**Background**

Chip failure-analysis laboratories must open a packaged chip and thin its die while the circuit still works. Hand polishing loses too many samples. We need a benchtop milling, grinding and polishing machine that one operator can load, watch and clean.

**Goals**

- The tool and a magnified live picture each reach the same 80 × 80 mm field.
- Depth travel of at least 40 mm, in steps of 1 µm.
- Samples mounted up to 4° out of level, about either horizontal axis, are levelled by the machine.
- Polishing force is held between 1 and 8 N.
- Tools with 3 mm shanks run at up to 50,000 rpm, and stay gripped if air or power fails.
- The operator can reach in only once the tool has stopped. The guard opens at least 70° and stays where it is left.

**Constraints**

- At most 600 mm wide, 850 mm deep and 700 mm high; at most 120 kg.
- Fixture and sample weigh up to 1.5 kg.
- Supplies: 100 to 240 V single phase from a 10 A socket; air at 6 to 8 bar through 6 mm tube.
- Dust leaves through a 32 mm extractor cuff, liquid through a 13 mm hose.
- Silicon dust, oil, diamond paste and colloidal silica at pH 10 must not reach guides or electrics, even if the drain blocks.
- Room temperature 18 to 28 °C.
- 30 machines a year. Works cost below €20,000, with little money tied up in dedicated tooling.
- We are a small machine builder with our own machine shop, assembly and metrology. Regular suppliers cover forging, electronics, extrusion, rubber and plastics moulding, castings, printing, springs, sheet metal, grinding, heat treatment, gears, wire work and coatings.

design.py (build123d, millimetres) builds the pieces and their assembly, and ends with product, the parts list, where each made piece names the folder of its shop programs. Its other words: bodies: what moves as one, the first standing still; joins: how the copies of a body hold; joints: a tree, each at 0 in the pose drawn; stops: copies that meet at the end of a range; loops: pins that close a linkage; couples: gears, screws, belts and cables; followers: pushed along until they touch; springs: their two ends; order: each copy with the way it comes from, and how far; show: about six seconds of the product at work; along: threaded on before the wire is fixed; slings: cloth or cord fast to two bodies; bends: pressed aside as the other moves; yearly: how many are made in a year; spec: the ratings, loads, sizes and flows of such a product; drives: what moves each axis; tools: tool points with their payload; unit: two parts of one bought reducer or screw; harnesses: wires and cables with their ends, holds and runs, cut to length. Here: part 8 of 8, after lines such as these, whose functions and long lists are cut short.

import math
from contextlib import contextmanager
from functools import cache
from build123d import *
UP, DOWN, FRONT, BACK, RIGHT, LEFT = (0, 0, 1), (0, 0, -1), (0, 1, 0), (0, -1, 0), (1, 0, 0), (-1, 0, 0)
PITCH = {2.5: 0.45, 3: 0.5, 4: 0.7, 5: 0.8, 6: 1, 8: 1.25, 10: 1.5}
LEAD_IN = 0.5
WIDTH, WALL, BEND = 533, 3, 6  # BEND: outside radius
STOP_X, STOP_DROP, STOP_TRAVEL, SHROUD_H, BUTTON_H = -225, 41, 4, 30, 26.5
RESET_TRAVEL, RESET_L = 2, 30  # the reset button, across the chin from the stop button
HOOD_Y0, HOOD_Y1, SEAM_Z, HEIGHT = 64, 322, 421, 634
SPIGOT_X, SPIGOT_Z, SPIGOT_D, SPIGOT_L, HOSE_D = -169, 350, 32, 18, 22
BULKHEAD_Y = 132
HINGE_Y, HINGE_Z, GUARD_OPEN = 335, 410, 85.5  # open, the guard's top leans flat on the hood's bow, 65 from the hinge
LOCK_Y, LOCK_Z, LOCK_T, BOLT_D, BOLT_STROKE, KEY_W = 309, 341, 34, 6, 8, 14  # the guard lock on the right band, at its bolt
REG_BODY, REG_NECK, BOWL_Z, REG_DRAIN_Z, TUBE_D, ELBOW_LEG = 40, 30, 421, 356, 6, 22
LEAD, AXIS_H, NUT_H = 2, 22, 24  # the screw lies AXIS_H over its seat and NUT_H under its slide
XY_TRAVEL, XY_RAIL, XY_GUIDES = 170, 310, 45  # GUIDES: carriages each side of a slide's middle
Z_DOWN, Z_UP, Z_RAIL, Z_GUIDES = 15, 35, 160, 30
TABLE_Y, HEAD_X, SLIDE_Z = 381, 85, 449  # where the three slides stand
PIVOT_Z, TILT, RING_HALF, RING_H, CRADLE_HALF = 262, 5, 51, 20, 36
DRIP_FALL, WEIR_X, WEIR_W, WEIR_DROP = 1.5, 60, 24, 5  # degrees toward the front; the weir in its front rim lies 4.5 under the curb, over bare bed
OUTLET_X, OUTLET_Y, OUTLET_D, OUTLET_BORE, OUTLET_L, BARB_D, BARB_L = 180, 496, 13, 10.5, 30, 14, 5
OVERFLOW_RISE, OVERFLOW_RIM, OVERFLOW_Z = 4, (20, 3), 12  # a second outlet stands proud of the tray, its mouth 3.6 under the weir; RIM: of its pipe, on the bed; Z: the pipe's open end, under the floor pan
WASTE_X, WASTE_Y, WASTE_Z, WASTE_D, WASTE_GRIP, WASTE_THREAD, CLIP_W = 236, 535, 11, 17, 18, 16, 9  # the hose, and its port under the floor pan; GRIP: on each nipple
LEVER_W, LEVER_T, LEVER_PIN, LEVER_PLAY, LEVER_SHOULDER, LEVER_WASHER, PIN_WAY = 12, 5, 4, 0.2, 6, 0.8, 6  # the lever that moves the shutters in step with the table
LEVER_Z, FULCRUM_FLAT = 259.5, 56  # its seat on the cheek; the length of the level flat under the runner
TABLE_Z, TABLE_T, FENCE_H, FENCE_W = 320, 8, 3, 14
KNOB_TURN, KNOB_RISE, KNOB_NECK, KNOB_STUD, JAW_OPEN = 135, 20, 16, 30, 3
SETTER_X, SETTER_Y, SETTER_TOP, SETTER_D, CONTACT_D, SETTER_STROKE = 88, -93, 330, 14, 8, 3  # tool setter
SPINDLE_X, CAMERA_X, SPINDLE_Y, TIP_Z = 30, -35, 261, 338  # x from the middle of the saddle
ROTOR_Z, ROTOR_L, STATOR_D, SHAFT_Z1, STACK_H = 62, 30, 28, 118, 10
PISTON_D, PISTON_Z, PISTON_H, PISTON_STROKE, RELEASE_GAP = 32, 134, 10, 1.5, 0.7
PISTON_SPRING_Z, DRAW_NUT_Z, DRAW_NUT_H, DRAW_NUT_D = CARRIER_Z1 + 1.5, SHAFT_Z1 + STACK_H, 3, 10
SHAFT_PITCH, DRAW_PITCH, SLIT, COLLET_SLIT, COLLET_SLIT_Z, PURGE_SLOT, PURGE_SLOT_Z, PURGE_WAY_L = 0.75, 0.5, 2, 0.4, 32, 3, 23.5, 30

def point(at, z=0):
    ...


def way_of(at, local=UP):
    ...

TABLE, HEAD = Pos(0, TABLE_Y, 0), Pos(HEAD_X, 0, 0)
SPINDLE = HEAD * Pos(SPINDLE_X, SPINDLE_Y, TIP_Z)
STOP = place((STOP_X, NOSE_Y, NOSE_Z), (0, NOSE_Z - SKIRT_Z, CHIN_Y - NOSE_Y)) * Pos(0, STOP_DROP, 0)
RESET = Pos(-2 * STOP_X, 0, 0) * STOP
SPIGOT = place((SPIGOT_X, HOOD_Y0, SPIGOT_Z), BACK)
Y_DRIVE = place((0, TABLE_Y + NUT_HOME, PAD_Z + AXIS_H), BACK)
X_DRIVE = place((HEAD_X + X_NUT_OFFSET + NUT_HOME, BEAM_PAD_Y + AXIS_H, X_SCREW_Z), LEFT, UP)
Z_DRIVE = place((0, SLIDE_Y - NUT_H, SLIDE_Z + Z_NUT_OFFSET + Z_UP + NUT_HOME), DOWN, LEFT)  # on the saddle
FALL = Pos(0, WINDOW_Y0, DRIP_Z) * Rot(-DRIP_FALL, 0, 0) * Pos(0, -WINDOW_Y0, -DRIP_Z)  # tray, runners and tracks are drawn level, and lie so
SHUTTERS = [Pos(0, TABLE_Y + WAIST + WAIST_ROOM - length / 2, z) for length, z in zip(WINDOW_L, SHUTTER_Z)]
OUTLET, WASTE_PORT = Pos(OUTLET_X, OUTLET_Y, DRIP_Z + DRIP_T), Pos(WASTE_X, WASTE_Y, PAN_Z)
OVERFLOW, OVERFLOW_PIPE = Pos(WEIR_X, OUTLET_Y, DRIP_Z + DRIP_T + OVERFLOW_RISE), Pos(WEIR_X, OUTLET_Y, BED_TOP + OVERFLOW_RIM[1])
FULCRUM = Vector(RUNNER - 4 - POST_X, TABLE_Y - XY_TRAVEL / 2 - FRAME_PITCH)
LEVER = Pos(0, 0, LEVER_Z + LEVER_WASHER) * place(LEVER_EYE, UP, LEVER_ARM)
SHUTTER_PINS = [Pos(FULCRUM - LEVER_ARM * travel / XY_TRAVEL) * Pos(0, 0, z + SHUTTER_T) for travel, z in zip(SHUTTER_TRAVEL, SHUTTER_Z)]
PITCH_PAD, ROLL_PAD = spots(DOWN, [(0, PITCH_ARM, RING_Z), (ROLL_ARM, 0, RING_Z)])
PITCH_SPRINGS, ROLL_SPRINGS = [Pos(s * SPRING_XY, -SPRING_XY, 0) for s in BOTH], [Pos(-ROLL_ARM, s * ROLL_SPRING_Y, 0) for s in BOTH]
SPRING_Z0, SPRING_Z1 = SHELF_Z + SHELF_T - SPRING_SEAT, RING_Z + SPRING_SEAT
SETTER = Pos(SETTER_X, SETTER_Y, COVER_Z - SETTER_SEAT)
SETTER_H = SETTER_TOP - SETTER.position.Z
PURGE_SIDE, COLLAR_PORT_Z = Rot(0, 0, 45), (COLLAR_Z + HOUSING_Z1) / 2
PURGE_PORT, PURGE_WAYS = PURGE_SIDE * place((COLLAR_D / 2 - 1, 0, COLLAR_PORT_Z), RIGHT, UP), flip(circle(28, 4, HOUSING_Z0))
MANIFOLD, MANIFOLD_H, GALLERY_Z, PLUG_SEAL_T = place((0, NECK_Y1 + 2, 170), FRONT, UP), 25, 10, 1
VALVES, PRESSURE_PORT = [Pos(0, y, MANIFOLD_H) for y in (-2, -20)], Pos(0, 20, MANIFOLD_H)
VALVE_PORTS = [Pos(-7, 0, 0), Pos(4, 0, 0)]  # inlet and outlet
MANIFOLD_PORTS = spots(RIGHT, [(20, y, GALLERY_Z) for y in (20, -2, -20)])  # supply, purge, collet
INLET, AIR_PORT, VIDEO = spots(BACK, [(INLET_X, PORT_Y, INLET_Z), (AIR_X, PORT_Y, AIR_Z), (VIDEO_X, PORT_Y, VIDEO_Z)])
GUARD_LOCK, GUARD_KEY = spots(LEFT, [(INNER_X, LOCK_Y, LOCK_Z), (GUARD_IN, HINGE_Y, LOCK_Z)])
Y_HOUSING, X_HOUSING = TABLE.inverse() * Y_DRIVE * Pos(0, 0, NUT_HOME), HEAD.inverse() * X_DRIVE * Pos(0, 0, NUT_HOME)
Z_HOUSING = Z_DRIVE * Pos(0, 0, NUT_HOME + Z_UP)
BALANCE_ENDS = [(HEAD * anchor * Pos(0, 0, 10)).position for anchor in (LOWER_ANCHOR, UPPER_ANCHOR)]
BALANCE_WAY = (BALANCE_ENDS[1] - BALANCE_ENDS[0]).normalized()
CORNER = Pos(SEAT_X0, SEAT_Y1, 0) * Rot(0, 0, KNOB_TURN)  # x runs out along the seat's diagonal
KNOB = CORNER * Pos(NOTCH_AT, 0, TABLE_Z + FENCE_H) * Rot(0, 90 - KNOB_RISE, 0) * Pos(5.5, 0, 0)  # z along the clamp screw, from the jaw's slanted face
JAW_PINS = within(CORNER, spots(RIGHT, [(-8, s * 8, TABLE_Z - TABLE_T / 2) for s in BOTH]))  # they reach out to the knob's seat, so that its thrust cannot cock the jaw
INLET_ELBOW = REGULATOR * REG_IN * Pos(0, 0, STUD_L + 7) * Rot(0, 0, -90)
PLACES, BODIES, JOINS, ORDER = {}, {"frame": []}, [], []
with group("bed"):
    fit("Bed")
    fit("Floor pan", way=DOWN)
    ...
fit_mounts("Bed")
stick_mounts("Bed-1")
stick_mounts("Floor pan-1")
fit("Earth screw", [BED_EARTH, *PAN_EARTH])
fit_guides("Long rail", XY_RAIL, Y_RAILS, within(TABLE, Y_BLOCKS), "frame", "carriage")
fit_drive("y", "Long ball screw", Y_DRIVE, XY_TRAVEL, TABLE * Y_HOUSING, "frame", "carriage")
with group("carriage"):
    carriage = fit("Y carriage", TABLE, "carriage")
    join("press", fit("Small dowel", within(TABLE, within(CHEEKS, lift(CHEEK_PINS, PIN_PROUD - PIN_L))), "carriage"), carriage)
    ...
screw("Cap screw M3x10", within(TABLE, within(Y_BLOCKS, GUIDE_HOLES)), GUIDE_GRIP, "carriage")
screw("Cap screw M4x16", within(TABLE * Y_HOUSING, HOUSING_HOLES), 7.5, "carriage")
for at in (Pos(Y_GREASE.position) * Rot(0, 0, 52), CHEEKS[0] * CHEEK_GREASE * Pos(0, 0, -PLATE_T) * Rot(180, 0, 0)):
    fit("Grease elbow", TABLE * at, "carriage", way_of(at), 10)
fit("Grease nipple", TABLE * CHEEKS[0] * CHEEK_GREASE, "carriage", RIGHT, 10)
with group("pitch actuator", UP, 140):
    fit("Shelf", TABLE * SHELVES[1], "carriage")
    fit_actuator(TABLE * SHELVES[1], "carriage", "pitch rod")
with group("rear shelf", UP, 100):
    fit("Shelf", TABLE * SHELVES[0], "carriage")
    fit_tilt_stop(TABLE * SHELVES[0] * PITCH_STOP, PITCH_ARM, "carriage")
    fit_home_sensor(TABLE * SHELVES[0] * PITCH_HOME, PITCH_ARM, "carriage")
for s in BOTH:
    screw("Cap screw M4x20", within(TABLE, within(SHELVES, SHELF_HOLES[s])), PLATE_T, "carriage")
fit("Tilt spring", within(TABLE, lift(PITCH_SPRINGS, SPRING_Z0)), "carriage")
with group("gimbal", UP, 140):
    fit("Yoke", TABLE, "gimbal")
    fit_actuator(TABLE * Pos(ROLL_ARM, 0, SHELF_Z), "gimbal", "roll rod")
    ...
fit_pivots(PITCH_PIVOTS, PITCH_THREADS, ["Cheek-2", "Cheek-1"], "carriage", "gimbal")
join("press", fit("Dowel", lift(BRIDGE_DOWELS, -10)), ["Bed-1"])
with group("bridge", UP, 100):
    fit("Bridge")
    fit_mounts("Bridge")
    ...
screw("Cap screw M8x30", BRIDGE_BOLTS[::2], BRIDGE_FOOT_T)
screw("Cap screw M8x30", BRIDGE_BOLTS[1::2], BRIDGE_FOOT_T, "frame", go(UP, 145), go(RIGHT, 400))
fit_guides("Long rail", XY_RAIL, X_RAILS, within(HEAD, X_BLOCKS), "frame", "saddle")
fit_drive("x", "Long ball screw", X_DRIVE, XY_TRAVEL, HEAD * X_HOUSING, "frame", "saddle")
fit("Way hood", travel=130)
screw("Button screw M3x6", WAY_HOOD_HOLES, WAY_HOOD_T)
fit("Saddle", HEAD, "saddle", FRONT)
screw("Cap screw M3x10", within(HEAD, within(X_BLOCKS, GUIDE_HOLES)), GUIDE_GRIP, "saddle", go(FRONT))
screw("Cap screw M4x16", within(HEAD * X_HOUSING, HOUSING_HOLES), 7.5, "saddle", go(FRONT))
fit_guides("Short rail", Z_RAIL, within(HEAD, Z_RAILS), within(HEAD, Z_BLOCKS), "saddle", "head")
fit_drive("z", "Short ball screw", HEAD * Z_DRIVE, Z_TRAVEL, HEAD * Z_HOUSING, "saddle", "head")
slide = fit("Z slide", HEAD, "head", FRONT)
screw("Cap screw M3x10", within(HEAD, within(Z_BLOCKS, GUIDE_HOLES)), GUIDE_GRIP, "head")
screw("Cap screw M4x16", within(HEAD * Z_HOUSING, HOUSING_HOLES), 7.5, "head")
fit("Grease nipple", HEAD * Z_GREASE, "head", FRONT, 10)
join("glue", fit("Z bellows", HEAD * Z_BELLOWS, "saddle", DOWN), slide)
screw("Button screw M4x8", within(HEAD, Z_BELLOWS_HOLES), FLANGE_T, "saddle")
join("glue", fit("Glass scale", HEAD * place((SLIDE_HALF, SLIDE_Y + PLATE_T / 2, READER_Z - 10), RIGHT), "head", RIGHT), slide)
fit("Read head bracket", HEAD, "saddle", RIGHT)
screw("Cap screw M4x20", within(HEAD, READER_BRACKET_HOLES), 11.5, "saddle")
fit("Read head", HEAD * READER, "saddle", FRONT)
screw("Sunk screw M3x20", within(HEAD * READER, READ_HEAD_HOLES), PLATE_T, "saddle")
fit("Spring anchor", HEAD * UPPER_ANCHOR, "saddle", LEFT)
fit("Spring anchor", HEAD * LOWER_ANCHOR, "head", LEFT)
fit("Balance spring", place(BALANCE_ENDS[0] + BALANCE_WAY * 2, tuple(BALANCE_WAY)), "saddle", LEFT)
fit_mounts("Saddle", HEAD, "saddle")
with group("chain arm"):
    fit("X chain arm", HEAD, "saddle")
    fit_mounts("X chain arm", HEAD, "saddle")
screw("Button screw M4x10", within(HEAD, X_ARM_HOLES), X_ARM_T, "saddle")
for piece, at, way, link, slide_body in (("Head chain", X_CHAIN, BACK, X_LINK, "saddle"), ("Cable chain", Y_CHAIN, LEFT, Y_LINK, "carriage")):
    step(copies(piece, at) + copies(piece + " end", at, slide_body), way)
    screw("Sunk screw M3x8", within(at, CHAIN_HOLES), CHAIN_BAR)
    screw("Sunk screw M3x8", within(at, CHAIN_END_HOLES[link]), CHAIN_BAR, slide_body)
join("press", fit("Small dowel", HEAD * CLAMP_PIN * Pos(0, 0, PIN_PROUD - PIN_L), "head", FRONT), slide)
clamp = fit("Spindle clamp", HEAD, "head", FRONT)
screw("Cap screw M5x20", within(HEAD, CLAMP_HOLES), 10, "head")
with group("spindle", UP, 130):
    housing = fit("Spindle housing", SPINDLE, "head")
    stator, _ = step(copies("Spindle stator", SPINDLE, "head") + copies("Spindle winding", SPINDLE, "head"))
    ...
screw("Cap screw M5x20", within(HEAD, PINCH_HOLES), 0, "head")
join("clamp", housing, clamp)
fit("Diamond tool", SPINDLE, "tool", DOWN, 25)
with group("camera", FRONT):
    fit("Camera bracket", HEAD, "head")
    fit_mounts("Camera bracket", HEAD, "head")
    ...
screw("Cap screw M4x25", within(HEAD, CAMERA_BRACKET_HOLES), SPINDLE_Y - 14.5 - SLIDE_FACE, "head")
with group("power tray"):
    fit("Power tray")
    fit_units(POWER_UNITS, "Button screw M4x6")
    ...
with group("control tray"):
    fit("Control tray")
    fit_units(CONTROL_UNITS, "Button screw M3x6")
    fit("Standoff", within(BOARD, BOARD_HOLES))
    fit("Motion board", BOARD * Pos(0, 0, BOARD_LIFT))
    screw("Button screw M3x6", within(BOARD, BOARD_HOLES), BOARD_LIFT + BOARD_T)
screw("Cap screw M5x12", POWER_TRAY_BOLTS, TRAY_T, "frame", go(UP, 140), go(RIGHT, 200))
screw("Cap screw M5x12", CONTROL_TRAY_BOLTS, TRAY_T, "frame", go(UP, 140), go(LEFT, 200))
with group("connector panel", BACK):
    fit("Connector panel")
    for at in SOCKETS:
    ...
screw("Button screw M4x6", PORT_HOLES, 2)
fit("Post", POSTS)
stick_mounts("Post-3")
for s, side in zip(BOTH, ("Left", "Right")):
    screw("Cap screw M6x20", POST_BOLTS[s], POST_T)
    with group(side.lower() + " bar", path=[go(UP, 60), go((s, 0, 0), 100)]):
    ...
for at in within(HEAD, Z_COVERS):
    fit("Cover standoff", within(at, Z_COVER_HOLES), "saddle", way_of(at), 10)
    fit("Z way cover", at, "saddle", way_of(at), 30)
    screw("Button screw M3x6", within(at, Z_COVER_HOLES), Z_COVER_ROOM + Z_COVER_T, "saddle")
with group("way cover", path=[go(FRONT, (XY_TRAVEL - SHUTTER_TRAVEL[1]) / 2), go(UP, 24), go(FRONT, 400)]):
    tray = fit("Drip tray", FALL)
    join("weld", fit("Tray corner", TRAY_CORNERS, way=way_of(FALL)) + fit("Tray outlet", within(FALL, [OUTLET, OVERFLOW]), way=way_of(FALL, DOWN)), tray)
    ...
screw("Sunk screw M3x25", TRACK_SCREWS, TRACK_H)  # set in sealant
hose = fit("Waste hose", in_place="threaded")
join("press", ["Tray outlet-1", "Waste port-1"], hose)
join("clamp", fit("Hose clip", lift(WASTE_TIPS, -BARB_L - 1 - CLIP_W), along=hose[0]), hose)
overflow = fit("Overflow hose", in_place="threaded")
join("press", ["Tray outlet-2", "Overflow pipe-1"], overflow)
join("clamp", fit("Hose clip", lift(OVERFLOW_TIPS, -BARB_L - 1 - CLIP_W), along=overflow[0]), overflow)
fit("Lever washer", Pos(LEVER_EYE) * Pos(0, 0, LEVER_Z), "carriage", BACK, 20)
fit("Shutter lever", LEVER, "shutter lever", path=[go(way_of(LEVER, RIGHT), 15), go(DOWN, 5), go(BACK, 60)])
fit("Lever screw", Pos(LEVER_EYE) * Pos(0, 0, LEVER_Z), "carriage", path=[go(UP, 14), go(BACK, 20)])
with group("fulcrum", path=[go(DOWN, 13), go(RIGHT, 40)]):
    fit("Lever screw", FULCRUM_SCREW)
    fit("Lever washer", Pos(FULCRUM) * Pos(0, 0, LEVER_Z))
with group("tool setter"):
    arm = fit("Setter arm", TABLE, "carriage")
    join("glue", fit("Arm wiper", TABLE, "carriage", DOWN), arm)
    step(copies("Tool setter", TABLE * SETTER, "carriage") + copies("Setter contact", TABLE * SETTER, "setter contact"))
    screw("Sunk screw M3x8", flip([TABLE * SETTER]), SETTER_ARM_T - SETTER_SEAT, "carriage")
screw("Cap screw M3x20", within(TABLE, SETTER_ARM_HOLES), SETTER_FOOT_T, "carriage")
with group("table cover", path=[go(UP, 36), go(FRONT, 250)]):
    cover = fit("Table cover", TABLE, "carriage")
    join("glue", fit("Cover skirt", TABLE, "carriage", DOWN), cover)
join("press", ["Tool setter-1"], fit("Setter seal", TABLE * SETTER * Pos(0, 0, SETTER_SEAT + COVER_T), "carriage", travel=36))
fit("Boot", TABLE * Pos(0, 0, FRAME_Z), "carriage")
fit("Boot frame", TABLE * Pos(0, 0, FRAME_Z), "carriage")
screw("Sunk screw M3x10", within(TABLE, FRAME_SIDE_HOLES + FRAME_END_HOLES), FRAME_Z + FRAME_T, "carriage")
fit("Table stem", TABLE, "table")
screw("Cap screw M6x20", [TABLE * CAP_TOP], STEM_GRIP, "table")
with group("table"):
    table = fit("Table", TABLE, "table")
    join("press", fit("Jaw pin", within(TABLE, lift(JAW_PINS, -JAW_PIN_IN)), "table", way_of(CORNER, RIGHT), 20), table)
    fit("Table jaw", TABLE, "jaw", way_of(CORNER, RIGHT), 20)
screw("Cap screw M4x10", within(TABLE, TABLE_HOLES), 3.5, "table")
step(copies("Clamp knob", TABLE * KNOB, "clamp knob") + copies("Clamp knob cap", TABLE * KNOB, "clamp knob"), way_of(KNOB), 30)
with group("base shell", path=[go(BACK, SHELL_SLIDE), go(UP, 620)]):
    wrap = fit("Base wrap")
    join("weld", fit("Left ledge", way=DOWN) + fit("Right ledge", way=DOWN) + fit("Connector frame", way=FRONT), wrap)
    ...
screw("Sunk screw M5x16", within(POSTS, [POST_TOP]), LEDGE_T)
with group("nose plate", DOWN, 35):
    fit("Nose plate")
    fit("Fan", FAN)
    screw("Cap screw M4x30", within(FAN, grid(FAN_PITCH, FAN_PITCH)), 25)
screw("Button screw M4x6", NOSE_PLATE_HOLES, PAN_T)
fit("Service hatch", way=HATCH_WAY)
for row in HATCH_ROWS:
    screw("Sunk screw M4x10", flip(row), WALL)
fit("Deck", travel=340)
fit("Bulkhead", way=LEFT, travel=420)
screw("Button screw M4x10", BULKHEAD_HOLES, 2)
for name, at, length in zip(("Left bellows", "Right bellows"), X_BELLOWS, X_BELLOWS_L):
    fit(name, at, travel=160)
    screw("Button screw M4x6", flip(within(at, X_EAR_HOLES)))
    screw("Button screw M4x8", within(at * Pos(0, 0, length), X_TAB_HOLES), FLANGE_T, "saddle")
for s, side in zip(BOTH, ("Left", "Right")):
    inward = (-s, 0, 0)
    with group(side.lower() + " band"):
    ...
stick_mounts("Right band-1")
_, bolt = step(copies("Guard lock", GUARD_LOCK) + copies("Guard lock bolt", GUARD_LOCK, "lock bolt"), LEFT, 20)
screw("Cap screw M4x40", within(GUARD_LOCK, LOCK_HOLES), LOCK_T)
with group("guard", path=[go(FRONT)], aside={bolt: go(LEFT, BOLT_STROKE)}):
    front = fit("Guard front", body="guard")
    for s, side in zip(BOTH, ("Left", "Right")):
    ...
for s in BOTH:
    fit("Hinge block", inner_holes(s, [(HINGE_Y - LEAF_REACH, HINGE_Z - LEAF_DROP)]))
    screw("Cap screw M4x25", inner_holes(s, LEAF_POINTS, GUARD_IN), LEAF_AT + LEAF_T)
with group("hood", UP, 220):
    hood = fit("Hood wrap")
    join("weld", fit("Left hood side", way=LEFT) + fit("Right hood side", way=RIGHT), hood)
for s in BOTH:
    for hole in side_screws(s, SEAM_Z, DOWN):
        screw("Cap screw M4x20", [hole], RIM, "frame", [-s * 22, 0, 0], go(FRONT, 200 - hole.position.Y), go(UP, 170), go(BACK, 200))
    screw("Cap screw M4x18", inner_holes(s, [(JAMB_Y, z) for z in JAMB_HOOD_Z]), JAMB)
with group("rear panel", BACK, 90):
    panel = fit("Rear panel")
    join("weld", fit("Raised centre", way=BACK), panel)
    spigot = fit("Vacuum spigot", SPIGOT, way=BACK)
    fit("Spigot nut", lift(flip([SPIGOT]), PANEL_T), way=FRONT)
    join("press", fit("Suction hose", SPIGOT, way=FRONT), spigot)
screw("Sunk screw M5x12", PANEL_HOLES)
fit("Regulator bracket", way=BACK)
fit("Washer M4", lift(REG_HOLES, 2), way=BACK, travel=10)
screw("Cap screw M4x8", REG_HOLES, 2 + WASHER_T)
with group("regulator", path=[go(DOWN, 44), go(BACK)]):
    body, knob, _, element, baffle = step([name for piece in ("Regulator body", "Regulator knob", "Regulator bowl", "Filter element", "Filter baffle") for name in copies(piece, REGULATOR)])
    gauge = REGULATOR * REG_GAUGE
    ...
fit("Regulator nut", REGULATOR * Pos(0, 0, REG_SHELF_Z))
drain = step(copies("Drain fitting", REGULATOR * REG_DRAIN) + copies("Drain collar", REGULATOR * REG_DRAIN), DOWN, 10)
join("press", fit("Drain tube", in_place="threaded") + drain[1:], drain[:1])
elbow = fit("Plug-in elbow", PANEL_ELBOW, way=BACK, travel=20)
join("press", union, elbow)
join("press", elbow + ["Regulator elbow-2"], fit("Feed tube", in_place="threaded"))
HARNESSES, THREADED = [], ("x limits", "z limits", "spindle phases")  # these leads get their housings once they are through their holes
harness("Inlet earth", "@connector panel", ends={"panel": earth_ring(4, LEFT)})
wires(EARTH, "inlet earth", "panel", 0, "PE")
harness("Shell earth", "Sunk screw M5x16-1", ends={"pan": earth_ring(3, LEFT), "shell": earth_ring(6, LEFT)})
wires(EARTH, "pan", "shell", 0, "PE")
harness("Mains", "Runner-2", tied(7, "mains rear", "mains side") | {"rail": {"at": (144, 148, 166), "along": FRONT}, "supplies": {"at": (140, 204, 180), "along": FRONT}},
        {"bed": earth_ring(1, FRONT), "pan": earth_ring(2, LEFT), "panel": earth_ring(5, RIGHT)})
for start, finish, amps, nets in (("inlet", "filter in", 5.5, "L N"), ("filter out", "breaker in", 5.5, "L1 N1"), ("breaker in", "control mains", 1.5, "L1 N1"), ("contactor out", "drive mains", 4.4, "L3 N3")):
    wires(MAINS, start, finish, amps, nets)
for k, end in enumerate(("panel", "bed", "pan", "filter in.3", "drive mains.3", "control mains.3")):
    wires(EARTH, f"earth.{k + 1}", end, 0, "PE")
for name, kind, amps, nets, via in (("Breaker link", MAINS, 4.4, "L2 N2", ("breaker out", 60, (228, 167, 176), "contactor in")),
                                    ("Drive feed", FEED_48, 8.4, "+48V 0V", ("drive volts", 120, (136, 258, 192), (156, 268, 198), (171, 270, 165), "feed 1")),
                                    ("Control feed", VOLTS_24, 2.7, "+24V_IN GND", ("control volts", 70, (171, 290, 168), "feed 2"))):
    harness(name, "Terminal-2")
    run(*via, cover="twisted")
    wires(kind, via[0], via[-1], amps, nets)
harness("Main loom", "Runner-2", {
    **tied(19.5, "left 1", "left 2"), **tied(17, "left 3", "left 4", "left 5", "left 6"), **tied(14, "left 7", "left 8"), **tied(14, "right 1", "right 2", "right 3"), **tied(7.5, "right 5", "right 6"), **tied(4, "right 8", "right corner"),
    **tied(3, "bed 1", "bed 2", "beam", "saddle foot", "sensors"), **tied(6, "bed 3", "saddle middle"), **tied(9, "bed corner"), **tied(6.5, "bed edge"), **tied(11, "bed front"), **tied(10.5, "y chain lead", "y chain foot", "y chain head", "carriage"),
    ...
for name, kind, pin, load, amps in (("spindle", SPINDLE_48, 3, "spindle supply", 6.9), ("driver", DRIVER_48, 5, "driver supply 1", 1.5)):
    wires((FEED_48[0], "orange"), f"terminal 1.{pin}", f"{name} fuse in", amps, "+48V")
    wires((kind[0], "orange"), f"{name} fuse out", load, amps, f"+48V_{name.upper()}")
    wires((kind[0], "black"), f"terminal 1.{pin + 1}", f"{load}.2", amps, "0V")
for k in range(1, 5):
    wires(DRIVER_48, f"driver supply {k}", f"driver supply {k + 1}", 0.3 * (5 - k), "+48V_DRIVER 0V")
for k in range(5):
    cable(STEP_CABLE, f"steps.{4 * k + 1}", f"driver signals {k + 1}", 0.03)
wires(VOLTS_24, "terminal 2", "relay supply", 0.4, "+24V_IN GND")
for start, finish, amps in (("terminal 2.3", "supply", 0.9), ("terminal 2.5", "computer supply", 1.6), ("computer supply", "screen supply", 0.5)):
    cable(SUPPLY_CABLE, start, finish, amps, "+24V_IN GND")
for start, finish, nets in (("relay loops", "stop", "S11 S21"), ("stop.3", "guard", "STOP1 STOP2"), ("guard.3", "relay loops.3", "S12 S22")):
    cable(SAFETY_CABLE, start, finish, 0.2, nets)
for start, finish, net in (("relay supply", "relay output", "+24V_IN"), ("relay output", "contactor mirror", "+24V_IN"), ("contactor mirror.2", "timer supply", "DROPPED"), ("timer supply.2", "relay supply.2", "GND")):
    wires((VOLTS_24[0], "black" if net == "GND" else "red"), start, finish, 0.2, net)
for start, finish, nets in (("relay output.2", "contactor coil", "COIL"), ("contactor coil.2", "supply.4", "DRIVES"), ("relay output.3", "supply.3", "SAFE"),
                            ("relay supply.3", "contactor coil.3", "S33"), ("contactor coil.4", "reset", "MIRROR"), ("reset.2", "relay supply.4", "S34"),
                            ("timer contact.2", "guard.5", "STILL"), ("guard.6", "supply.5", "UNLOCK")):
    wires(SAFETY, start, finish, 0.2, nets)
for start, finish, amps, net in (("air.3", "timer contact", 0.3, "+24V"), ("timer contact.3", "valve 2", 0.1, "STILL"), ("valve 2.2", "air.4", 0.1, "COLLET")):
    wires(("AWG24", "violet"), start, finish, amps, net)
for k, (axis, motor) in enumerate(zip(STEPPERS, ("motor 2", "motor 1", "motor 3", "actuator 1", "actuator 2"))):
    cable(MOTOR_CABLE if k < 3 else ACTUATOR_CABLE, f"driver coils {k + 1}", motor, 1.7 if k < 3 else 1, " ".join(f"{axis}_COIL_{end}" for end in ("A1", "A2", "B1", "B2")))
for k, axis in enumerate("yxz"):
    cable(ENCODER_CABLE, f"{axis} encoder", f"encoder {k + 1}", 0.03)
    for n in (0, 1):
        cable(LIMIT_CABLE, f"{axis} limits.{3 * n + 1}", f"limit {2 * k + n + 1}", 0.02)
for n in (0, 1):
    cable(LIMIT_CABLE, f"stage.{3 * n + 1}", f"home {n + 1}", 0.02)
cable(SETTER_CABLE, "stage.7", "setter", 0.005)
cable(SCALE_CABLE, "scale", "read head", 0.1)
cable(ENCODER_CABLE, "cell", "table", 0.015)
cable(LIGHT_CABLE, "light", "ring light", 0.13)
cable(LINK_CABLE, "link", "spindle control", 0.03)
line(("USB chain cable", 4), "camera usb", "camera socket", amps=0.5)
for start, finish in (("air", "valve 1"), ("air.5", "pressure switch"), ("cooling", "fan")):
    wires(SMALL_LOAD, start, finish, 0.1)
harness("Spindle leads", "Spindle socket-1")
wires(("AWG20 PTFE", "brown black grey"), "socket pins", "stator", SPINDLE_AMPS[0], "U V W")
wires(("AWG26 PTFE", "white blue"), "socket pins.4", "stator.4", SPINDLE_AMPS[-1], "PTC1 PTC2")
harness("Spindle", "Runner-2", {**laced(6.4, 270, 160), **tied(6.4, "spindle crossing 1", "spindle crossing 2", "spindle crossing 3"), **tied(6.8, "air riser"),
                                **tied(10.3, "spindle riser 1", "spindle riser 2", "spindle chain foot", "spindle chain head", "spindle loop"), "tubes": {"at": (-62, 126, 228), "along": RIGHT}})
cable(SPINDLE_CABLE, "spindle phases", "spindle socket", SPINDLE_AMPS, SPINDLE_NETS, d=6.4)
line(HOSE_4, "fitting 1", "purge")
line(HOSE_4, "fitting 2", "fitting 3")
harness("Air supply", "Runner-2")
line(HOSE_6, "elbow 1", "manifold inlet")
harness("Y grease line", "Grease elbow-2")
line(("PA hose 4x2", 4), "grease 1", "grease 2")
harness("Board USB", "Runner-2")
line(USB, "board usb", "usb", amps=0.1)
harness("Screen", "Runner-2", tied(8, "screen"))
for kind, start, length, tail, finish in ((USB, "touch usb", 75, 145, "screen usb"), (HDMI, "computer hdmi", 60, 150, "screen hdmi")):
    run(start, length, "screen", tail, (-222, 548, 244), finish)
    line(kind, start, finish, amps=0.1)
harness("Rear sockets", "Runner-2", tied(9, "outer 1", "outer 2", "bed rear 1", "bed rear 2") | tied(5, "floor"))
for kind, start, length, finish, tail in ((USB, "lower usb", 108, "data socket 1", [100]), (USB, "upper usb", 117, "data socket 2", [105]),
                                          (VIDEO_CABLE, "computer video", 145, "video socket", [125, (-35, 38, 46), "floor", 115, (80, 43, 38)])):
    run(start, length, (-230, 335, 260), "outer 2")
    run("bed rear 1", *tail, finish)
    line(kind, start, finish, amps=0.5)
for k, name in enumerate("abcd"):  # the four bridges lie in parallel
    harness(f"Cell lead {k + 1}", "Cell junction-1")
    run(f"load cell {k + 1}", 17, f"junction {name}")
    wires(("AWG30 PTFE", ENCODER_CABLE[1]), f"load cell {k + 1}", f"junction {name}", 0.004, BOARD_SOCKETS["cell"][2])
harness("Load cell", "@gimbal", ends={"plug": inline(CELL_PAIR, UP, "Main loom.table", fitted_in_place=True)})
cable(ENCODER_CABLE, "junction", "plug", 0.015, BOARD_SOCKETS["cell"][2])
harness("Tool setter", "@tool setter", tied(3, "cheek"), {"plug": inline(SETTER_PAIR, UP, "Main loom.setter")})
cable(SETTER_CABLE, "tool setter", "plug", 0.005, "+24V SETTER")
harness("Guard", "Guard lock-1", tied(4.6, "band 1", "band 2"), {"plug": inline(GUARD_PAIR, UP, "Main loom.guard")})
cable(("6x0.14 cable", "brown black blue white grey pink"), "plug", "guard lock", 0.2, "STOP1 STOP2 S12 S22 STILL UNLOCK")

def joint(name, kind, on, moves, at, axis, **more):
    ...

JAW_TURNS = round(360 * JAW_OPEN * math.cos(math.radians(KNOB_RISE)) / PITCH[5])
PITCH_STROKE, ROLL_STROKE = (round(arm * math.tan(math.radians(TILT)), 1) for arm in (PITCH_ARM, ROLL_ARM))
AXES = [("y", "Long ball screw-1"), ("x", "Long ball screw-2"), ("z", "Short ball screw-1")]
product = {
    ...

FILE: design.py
    "bodies": BODIES,
    "joins": JOINS,
    "joints": [
        joint("y axis", "slide", "frame", "carriage", TABLE * Y_HOUSING, FRONT, range=[-XY_TRAVEL, 0]),
        joint("x axis", "slide", "frame", "saddle", HEAD * X_HOUSING, RIGHT, range=[-XY_TRAVEL, 0]),
        joint("z axis", "slide", "saddle", "head", HEAD * Z_HOUSING, UP, range=[-Z_DOWN, Z_UP]),
        joint("y screw", "hinge", "frame", "y screw", Y_DRIVE, FRONT),
        joint("x screw", "hinge", "frame", "x screw", X_DRIVE, RIGHT),
        joint("z screw", "hinge", "saddle", "z screw", HEAD * Z_DRIVE, UP),
        joint("shutter lever", "hinge", "carriage", "shutter lever", LEVER * Pos(0, 0, LEVER_T / 2), UP),
        joint("lower shutter", "slide", "frame", "lower shutter", SHUTTERS[0], FRONT),
        joint("upper shutter", "slide", "frame", "upper shutter", SHUTTERS[1], FRONT),
        joint("pitch", "hinge", "carriage", "gimbal", TABLE * Pos(0, 0, PIVOT_Z), RIGHT, range=[-TILT, TILT]),
        joint("roll", "hinge", "gimbal", "table", TABLE * Pos(0, 0, PIVOT_Z), BACK, range=[-TILT, TILT]),
        joint("pitch rod", "slide", "carriage", "pitch rod", TABLE * PITCH_PAD, UP, range=[-PITCH_STROKE, PITCH_STROKE]),
        joint("roll rod", "slide", "gimbal", "roll rod", TABLE * ROLL_PAD, UP, range=[-ROLL_STROKE, ROLL_STROKE]),
        joint("spindle", "hinge", "head", "spindle", SPINDLE * Pos(0, 0, ROTOR_Z), DOWN),
        joint("collet release", "slide", "head", "piston", SPINDLE * Pos(0, 0, PISTON_Z), DOWN, range=[0, PISTON_STROKE]),
        joint("collet", "slide", "spindle", "drawbar", SPINDLE * Pos(0, 0, ROTOR_Z), DOWN, range=[0, PISTON_STROKE - RELEASE_GAP]),
        joint("tool change", "slide", "drawbar", "tool", SPINDLE * Pos(0, 0, 19), DOWN, range=[0, 25], comes_out=True, after={"collet release": PISTON_STROKE}, holds_by=["Collet-1", "Diamond tool-1"]),
        joint("fixture clamp", "screw", "table", "clamp knob", TABLE * KNOB * Pos(0, 0, 7 - KNOB_STUD), way_of(KNOB), pitch=PITCH[5], range=[0, 14 * 360], comes_out=True),
        joint("jaw", "slide", "table", "jaw", TABLE * JAW_PINS[0], way_of(CORNER, RIGHT), range=[0, JAW_OPEN], after={"fixture clamp": JAW_TURNS}, holds_by=["Clamp knob-1", "Table jaw-1"]),
        joint("guard lock", "slide", "frame", "lock bolt", GUARD_LOCK * Pos(0, 0, 2.5 * BOLT_STROKE), LEFT, range=[0, BOLT_STROKE], holds_by=["Guard lock-1", "Guard lock bolt-1"]),
        joint("guard", "hinge", "frame", "guard", Pos(0, HINGE_Y, HINGE_Z), RIGHT, range=[0, GUARD_OPEN], after={"guard lock": BOLT_STROKE}, holds_by=["Left hinge leaf-1", "Hinge arm-1"]),
        joint("setter", "slide", "carriage", "setter contact", TABLE * SETTER * Pos(0, 0, SETTER_H - 10), DOWN, range=[0, SETTER_STROKE], holds_by=["Tool setter-1", "Setter contact-1"]),
        joint("stop button", "slide", "frame", "stop button", STOP, way_of(STOP, DOWN), range=[0, STOP_TRAVEL], holds_by=["Stop switch-1", "Stop button-1"]),
        joint("reset button", "slide", "frame", "reset button", RESET, way_of(RESET, DOWN), range=[0, RESET_TRAVEL], holds_by=["Reset switch-1", "Reset button-1"]),
    ],
    "stops": [
        *[{"joint": f"{axis} axis", "at": at, "between": [f"Nut housing-{k + 1}", f"Buffer-{2 * k + n + 1}"]}
          for k, (axis, ends) in enumerate((("y", (0, -XY_TRAVEL)), ("x", (0, -XY_TRAVEL)), ("z", (Z_UP, -Z_DOWN)))) for n, at in enumerate(ends)],
        {"joint": "pitch", "at": TILT, "between": ["Gimbal ring-1", "Tilt stop screw-1"]},
        {"joint": "roll", "at": TILT, "between": ["Cradle-1", "Tilt stop screw-2"]},
        {"joint": "tool change", "at": 0, "between": ["Diamond tool-1", "Drawbar-1"]},
        {"joint": "fixture clamp", "at": 0, "between": ["Clamp knob-1", "Table jaw-1"]},
        {"joint": "jaw", "at": 0, "between": ["Table jaw-1", "Table-1"]},
        {"joint": "jaw", "at": JAW_OPEN, "between": ["Table jaw-1", "Clamp knob-1"]},
        {"joint": "guard", "at": 0, "between": ["Left guard side-1", "Deck-1"]},
        {"joint": "guard", "at": GUARD_OPEN, "between": ["Guard front-1", "Hood wrap-1"]},
        {"joint": "setter", "at": SETTER_STROKE, "between": ["Setter contact-1", "Tool setter-1"]},
        {"joint": "collet release", "at": 0, "between": ["Release piston-1", "Release cylinder-1"]},
        {"joint": "collet release", "at": PISTON_STROKE, "between": ["Release piston-1", "Piston stop-1"]},
    ],
    "couples": [{"follows": f"{axis} screw", "drive": f"{axis} axis", "ratio": -360 / LEAD, "between": [ball_screw, f"Ball nut-{k + 1}"], "unit": True} for k, (axis, ball_screw) in enumerate(AXES)],
    "loops": [{"between": ["shutter lever", body], "type": "slot", "at": [pin.X, pin.Y, LEVER_Z + LEVER_T - LEAD_IN], "axis": list(UP), "along": way_of(LEVER, RIGHT)}
              for body, pin in (("frame", FULCRUM), ("lower shutter", SHUTTER_PINS[0].position), ("upper shutter", SHUTTER_PINS[1].position))],

    "followers": [
        {"joint": "pitch", "between": ["Thrust pad-1", "Tilt actuator rod-1"], "toward": -1},
        {"joint": "roll", "between": ["Thrust pad-3", "Tilt actuator rod-2"], "toward": -1},
        {"joint": "collet", "between": ["Drawbar-1", "Release piston-1"], "toward": -1},
    ],
    "slings": [["Left bellows-1", "frame", "saddle"], ["Right bellows-1", "frame", "saddle"], ["Z bellows-1", "saddle", "head"]],
    "bends": [["Boot-1", "Table stem-1"]],
    "springs": [
        *[{"copy": f"Tilt spring-{k + 1}", "from": [on, point(TABLE * at, SPRING_Z0)], "to": [moves, point(TABLE * at, SPRING_Z1)]}
          for k, (at, on, moves) in enumerate(zip(PITCH_SPRINGS + ROLL_SPRINGS, ("carriage", "carriage", "gimbal", "gimbal"), ("gimbal", "gimbal", "table", "table")))],
        {"copy": "Balance spring-1", "from": ["head", list(BALANCE_ENDS[0] + BALANCE_WAY * 2)], "to": ["saddle", list(BALANCE_ENDS[1] - BALANCE_WAY * 2)]},
        {"copy": "Piston spring-1", "from": ["head", point(SPINDLE, PISTON_SPRING_Z)], "to": ["piston", point(SPINDLE, PISTON_Z)]},
        {"copy": "Disc springs-1", "from": ["spindle", point(SPINDLE, SHAFT_Z1)], "to": ["drawbar", point(SPINDLE, SHAFT_Z1 + STACK_H)]},
    ],
    "drives": [
        # 0.2 N m running and 0.42 N m holding, on a 2 mm lead at 90%
        *[{"joint": f"{axis} axis", "by": [f"Axis motor-{k + 1}", f"Axis motor shaft-{k + 1}"], "rated": 500, "peak": 1100, "speed": 10 if axis == "z" else 25, "brake": False} for k, (axis, _) in enumerate(AXES)],
        *[{"joint": name, "by": [f"Tilt actuator-{k + 1}", f"Tilt actuator rod-{k + 1}"], "rated": 90, "peak": 110, "speed": 1.5, "brake": False} for k, name in enumerate(("pitch rod", "roll rod"))],
        {"joint": "spindle", "by": ["Spindle stator-1", "Spindle rotor-1"], "rated": 0.045, "peak": 0.045, "speed": 60000 * 6, "brake": False},  # the drive is set to hold the motor, good for 0.09, to its rated torque
        {"joint": "collet release", "by": ["Release cylinder-1", "Release piston-1"], "rated": 480, "peak": 640, "speed": 20, "brake": False},  # at 6 and 8 bar
    ],
    "tools": [{"on": "Table-1", "at": point(TABLE, TABLE_Z), "payload_kg": 2}, {"on": "Diamond tool-1", "at": point(SPINDLE), "payload_kg": 0.01}],
    "order": ORDER,
    # Mains 100 to 240 V, 5.5 A: fused inlet and filter, then the 24 V supply, and through breaker and contactor the 48 V supply (Mains, Breaker link).
    #   Earth: inlet to connector panel (Inlet earth); panel, bed, floor pan, filter and both supplies to the earth terminal (Mains); floor pan to shell (Shell earth).
    # 48 V, 15.7 A, in 2.5 mm2 to terminal 1 (Drive feed): by a T8 A fuse and 1.5 mm2 the spindle drive, 6.9 A at 85% and the torque to which it is set; by a T3.15 A fuse and 0.5 mm2 five stepper drivers, 1.5 A (Main loom).
    #   Spindle motor, 280 W, and its thermistor: spindle drive, 3 x 0.5 + 2 x 0.34 screened (Spindle, Spindle leads). X, Y, Z motors, 1.7 A: drivers 1 to 3, 4 x 0.25. Pitch and roll, 1 A: drivers 4 and 5, 4 x 0.14.
    # 24 V, 6.5 A, at terminal 2 (Control feed): safety relay, guard timer, motion board, computer and screen (Main loom).
    #   Stop button and guard lock (Guard): both channels of the safety relay, which drops the contactor until the reset button is pressed. No axis has a brake; a spring carries only part of the head's weight.
    #   The spindle coasts for 10 s at most; 15 s after the contactor's mirror contact has closed, the guard timer feeds the lock's solenoid and the collet valve.
    #   The board switches purge and collet valves (socket "air"), ring light ("light"), fan ("cooling"), contactor and lock ("supply"). It reads the pressure switch ("air"), six limit switches ("limits"),
    #   both home sensors and the tool setter ("stage"; Tool setter), three encoders, the Z scale and the load cells ("cell"; Load cell, Cell leads), and commands the spindle drive ("link").
    # Computer: USB to the board (Board USB) and camera (Main loom), USB and HDMI to the screen (Screen), USB and video to the rear (Rear sockets).
    # Air, 6 to 8 bar: regulator, manifold (Air supply), and a valve each for the spindle's cooling and purge and for the collet's release (Spindle).
    "harnesses": HARNESSES,
    "show": [
        {"move": {"guard lock": BOLT_STROKE}, "seconds": 0.1},
        {"move": {"guard": 70, "z axis": 30}, "seconds": 0.7},
        {"move": {"fixture clamp": JAW_TURNS, "jaw": JAW_OPEN, "collet release": PISTON_STROKE}, "seconds": 0.3},
        {"move": {"fixture clamp": 0, "jaw": 0, "collet release": 0}, "seconds": 0.3},
        {"move": {"guard": 0}, "seconds": 0.5},
        {"move": {"guard lock": 0, "reset button": RESET_TRAVEL}, "seconds": 0.1},
        {"move": {"reset button": 0}, "seconds": 0.1},
        {"move": {"x axis": SETTER_X - HEAD_X - SPINDLE_X, "y axis": SPINDLE_Y - TABLE_Y - SETTER_Y, "z axis": SETTER_TOP - TIP_Z}, "seconds": 0.6},
        {"move": {"z axis": SETTER_TOP - TIP_Z - 1, "setter": 1}, "seconds": 0.15},
        {"move": {"z axis": 20, "setter": 0}, "seconds": 0.3},
        {"move": {"y axis": SPINDLE_Y - TABLE_Y, "x axis": -HEAD_X - SPINDLE_X}, "seconds": 0.8},
        {"move": {"pitch rod": 2, "roll rod": -1.2}, "seconds": 0.4},
        {"move": {"pitch rod": 0, "roll rod": 0}, "seconds": 0.4},
        {"move": {"z axis": -13, "spindle": 1080}, "seconds": 0.6},
        *[{"move": {"x axis": x - HEAD_X - SPINDLE_X, "y axis": y + SPINDLE_Y - TABLE_Y, "spindle": 1800 + 720 * k}, "seconds": 0.35, "steady": True}
          for k, (x, y) in enumerate(((15, 15), (-15, 15), (-15, -15), (15, -15)))],
        {"move": {"z axis": 30}, "seconds": 0.4},
        {"move": {"x axis": 0, "y axis": 0}, "seconds": 0.9},
    ],
    "spec": {
        "size": [WIDTH, None, HEIGHT],
        "grams": 95000,
        "volts": 230, "watts": 550, "bar": 8, "rpm": 60000, "range_c": [18, 28],
        "wetted": ["Table-1", "Boot-1", "Boot frame-1", "Table cover-1", "Spindle nose-1"],
        "flows": [{"of": "air", "bar": 8, "in": point(INLET_ELBOW * Pos(ELBOW_LEG - 2, 0, 0)), "out": point(AIR_PORT, -16), "bore": 3},
                  *[{"of": "air", "bar": 8, "in": point(MANIFOLD * MANIFOLD_PORTS[0], -8), "out": point(MANIFOLD * valve * VALVE_PORTS[0], -2), "bore": 2} for valve in VALVES],
                  {"of": "air", "bar": 1, "in": point(SPINDLE * PURGE_PORT, -6.5), "out": point(SPINDLE * PURGE_SIDE * Pos(7, 0, PURGE_SLOT_Z), 0.75), "bore": 1},
                  {"of": "air", "bar": 0.2, "in": point(SPIGOT, HOOD_Y0 - BULKHEAD_Y - 4), "out": point(SPIGOT, SPIGOT_L - 2), "bore": 16},
                  {"of": "water", "bar": 0.03, "in": point(FALL * OUTLET, -3), "out": [WASTE_X + OUTLET_L - 2, WASTE_Y, WASTE_Z], "bore": 9},
                  {"of": "water", "bar": 0.03, "in": point(FALL * OVERFLOW, -3), "out": [WEIR_X, OUTLET_Y, OVERFLOW_Z + 2], "bore": 9}],
        "loads": [{"on": "Table-1", "newtons": 30, "way": DOWN, "at": point(TABLE, TABLE_Z)},  # 2 kg of fixture and the largest tool force
                  {"in": "Air manifold-1", "bar": 8}, {"in": "Release cylinder-1", "bar": 8}],
        "mates": [["Motor bracket-1", "NEMA 17 mount"], ["Regulator body-1", "G1/4"]],
    },
}
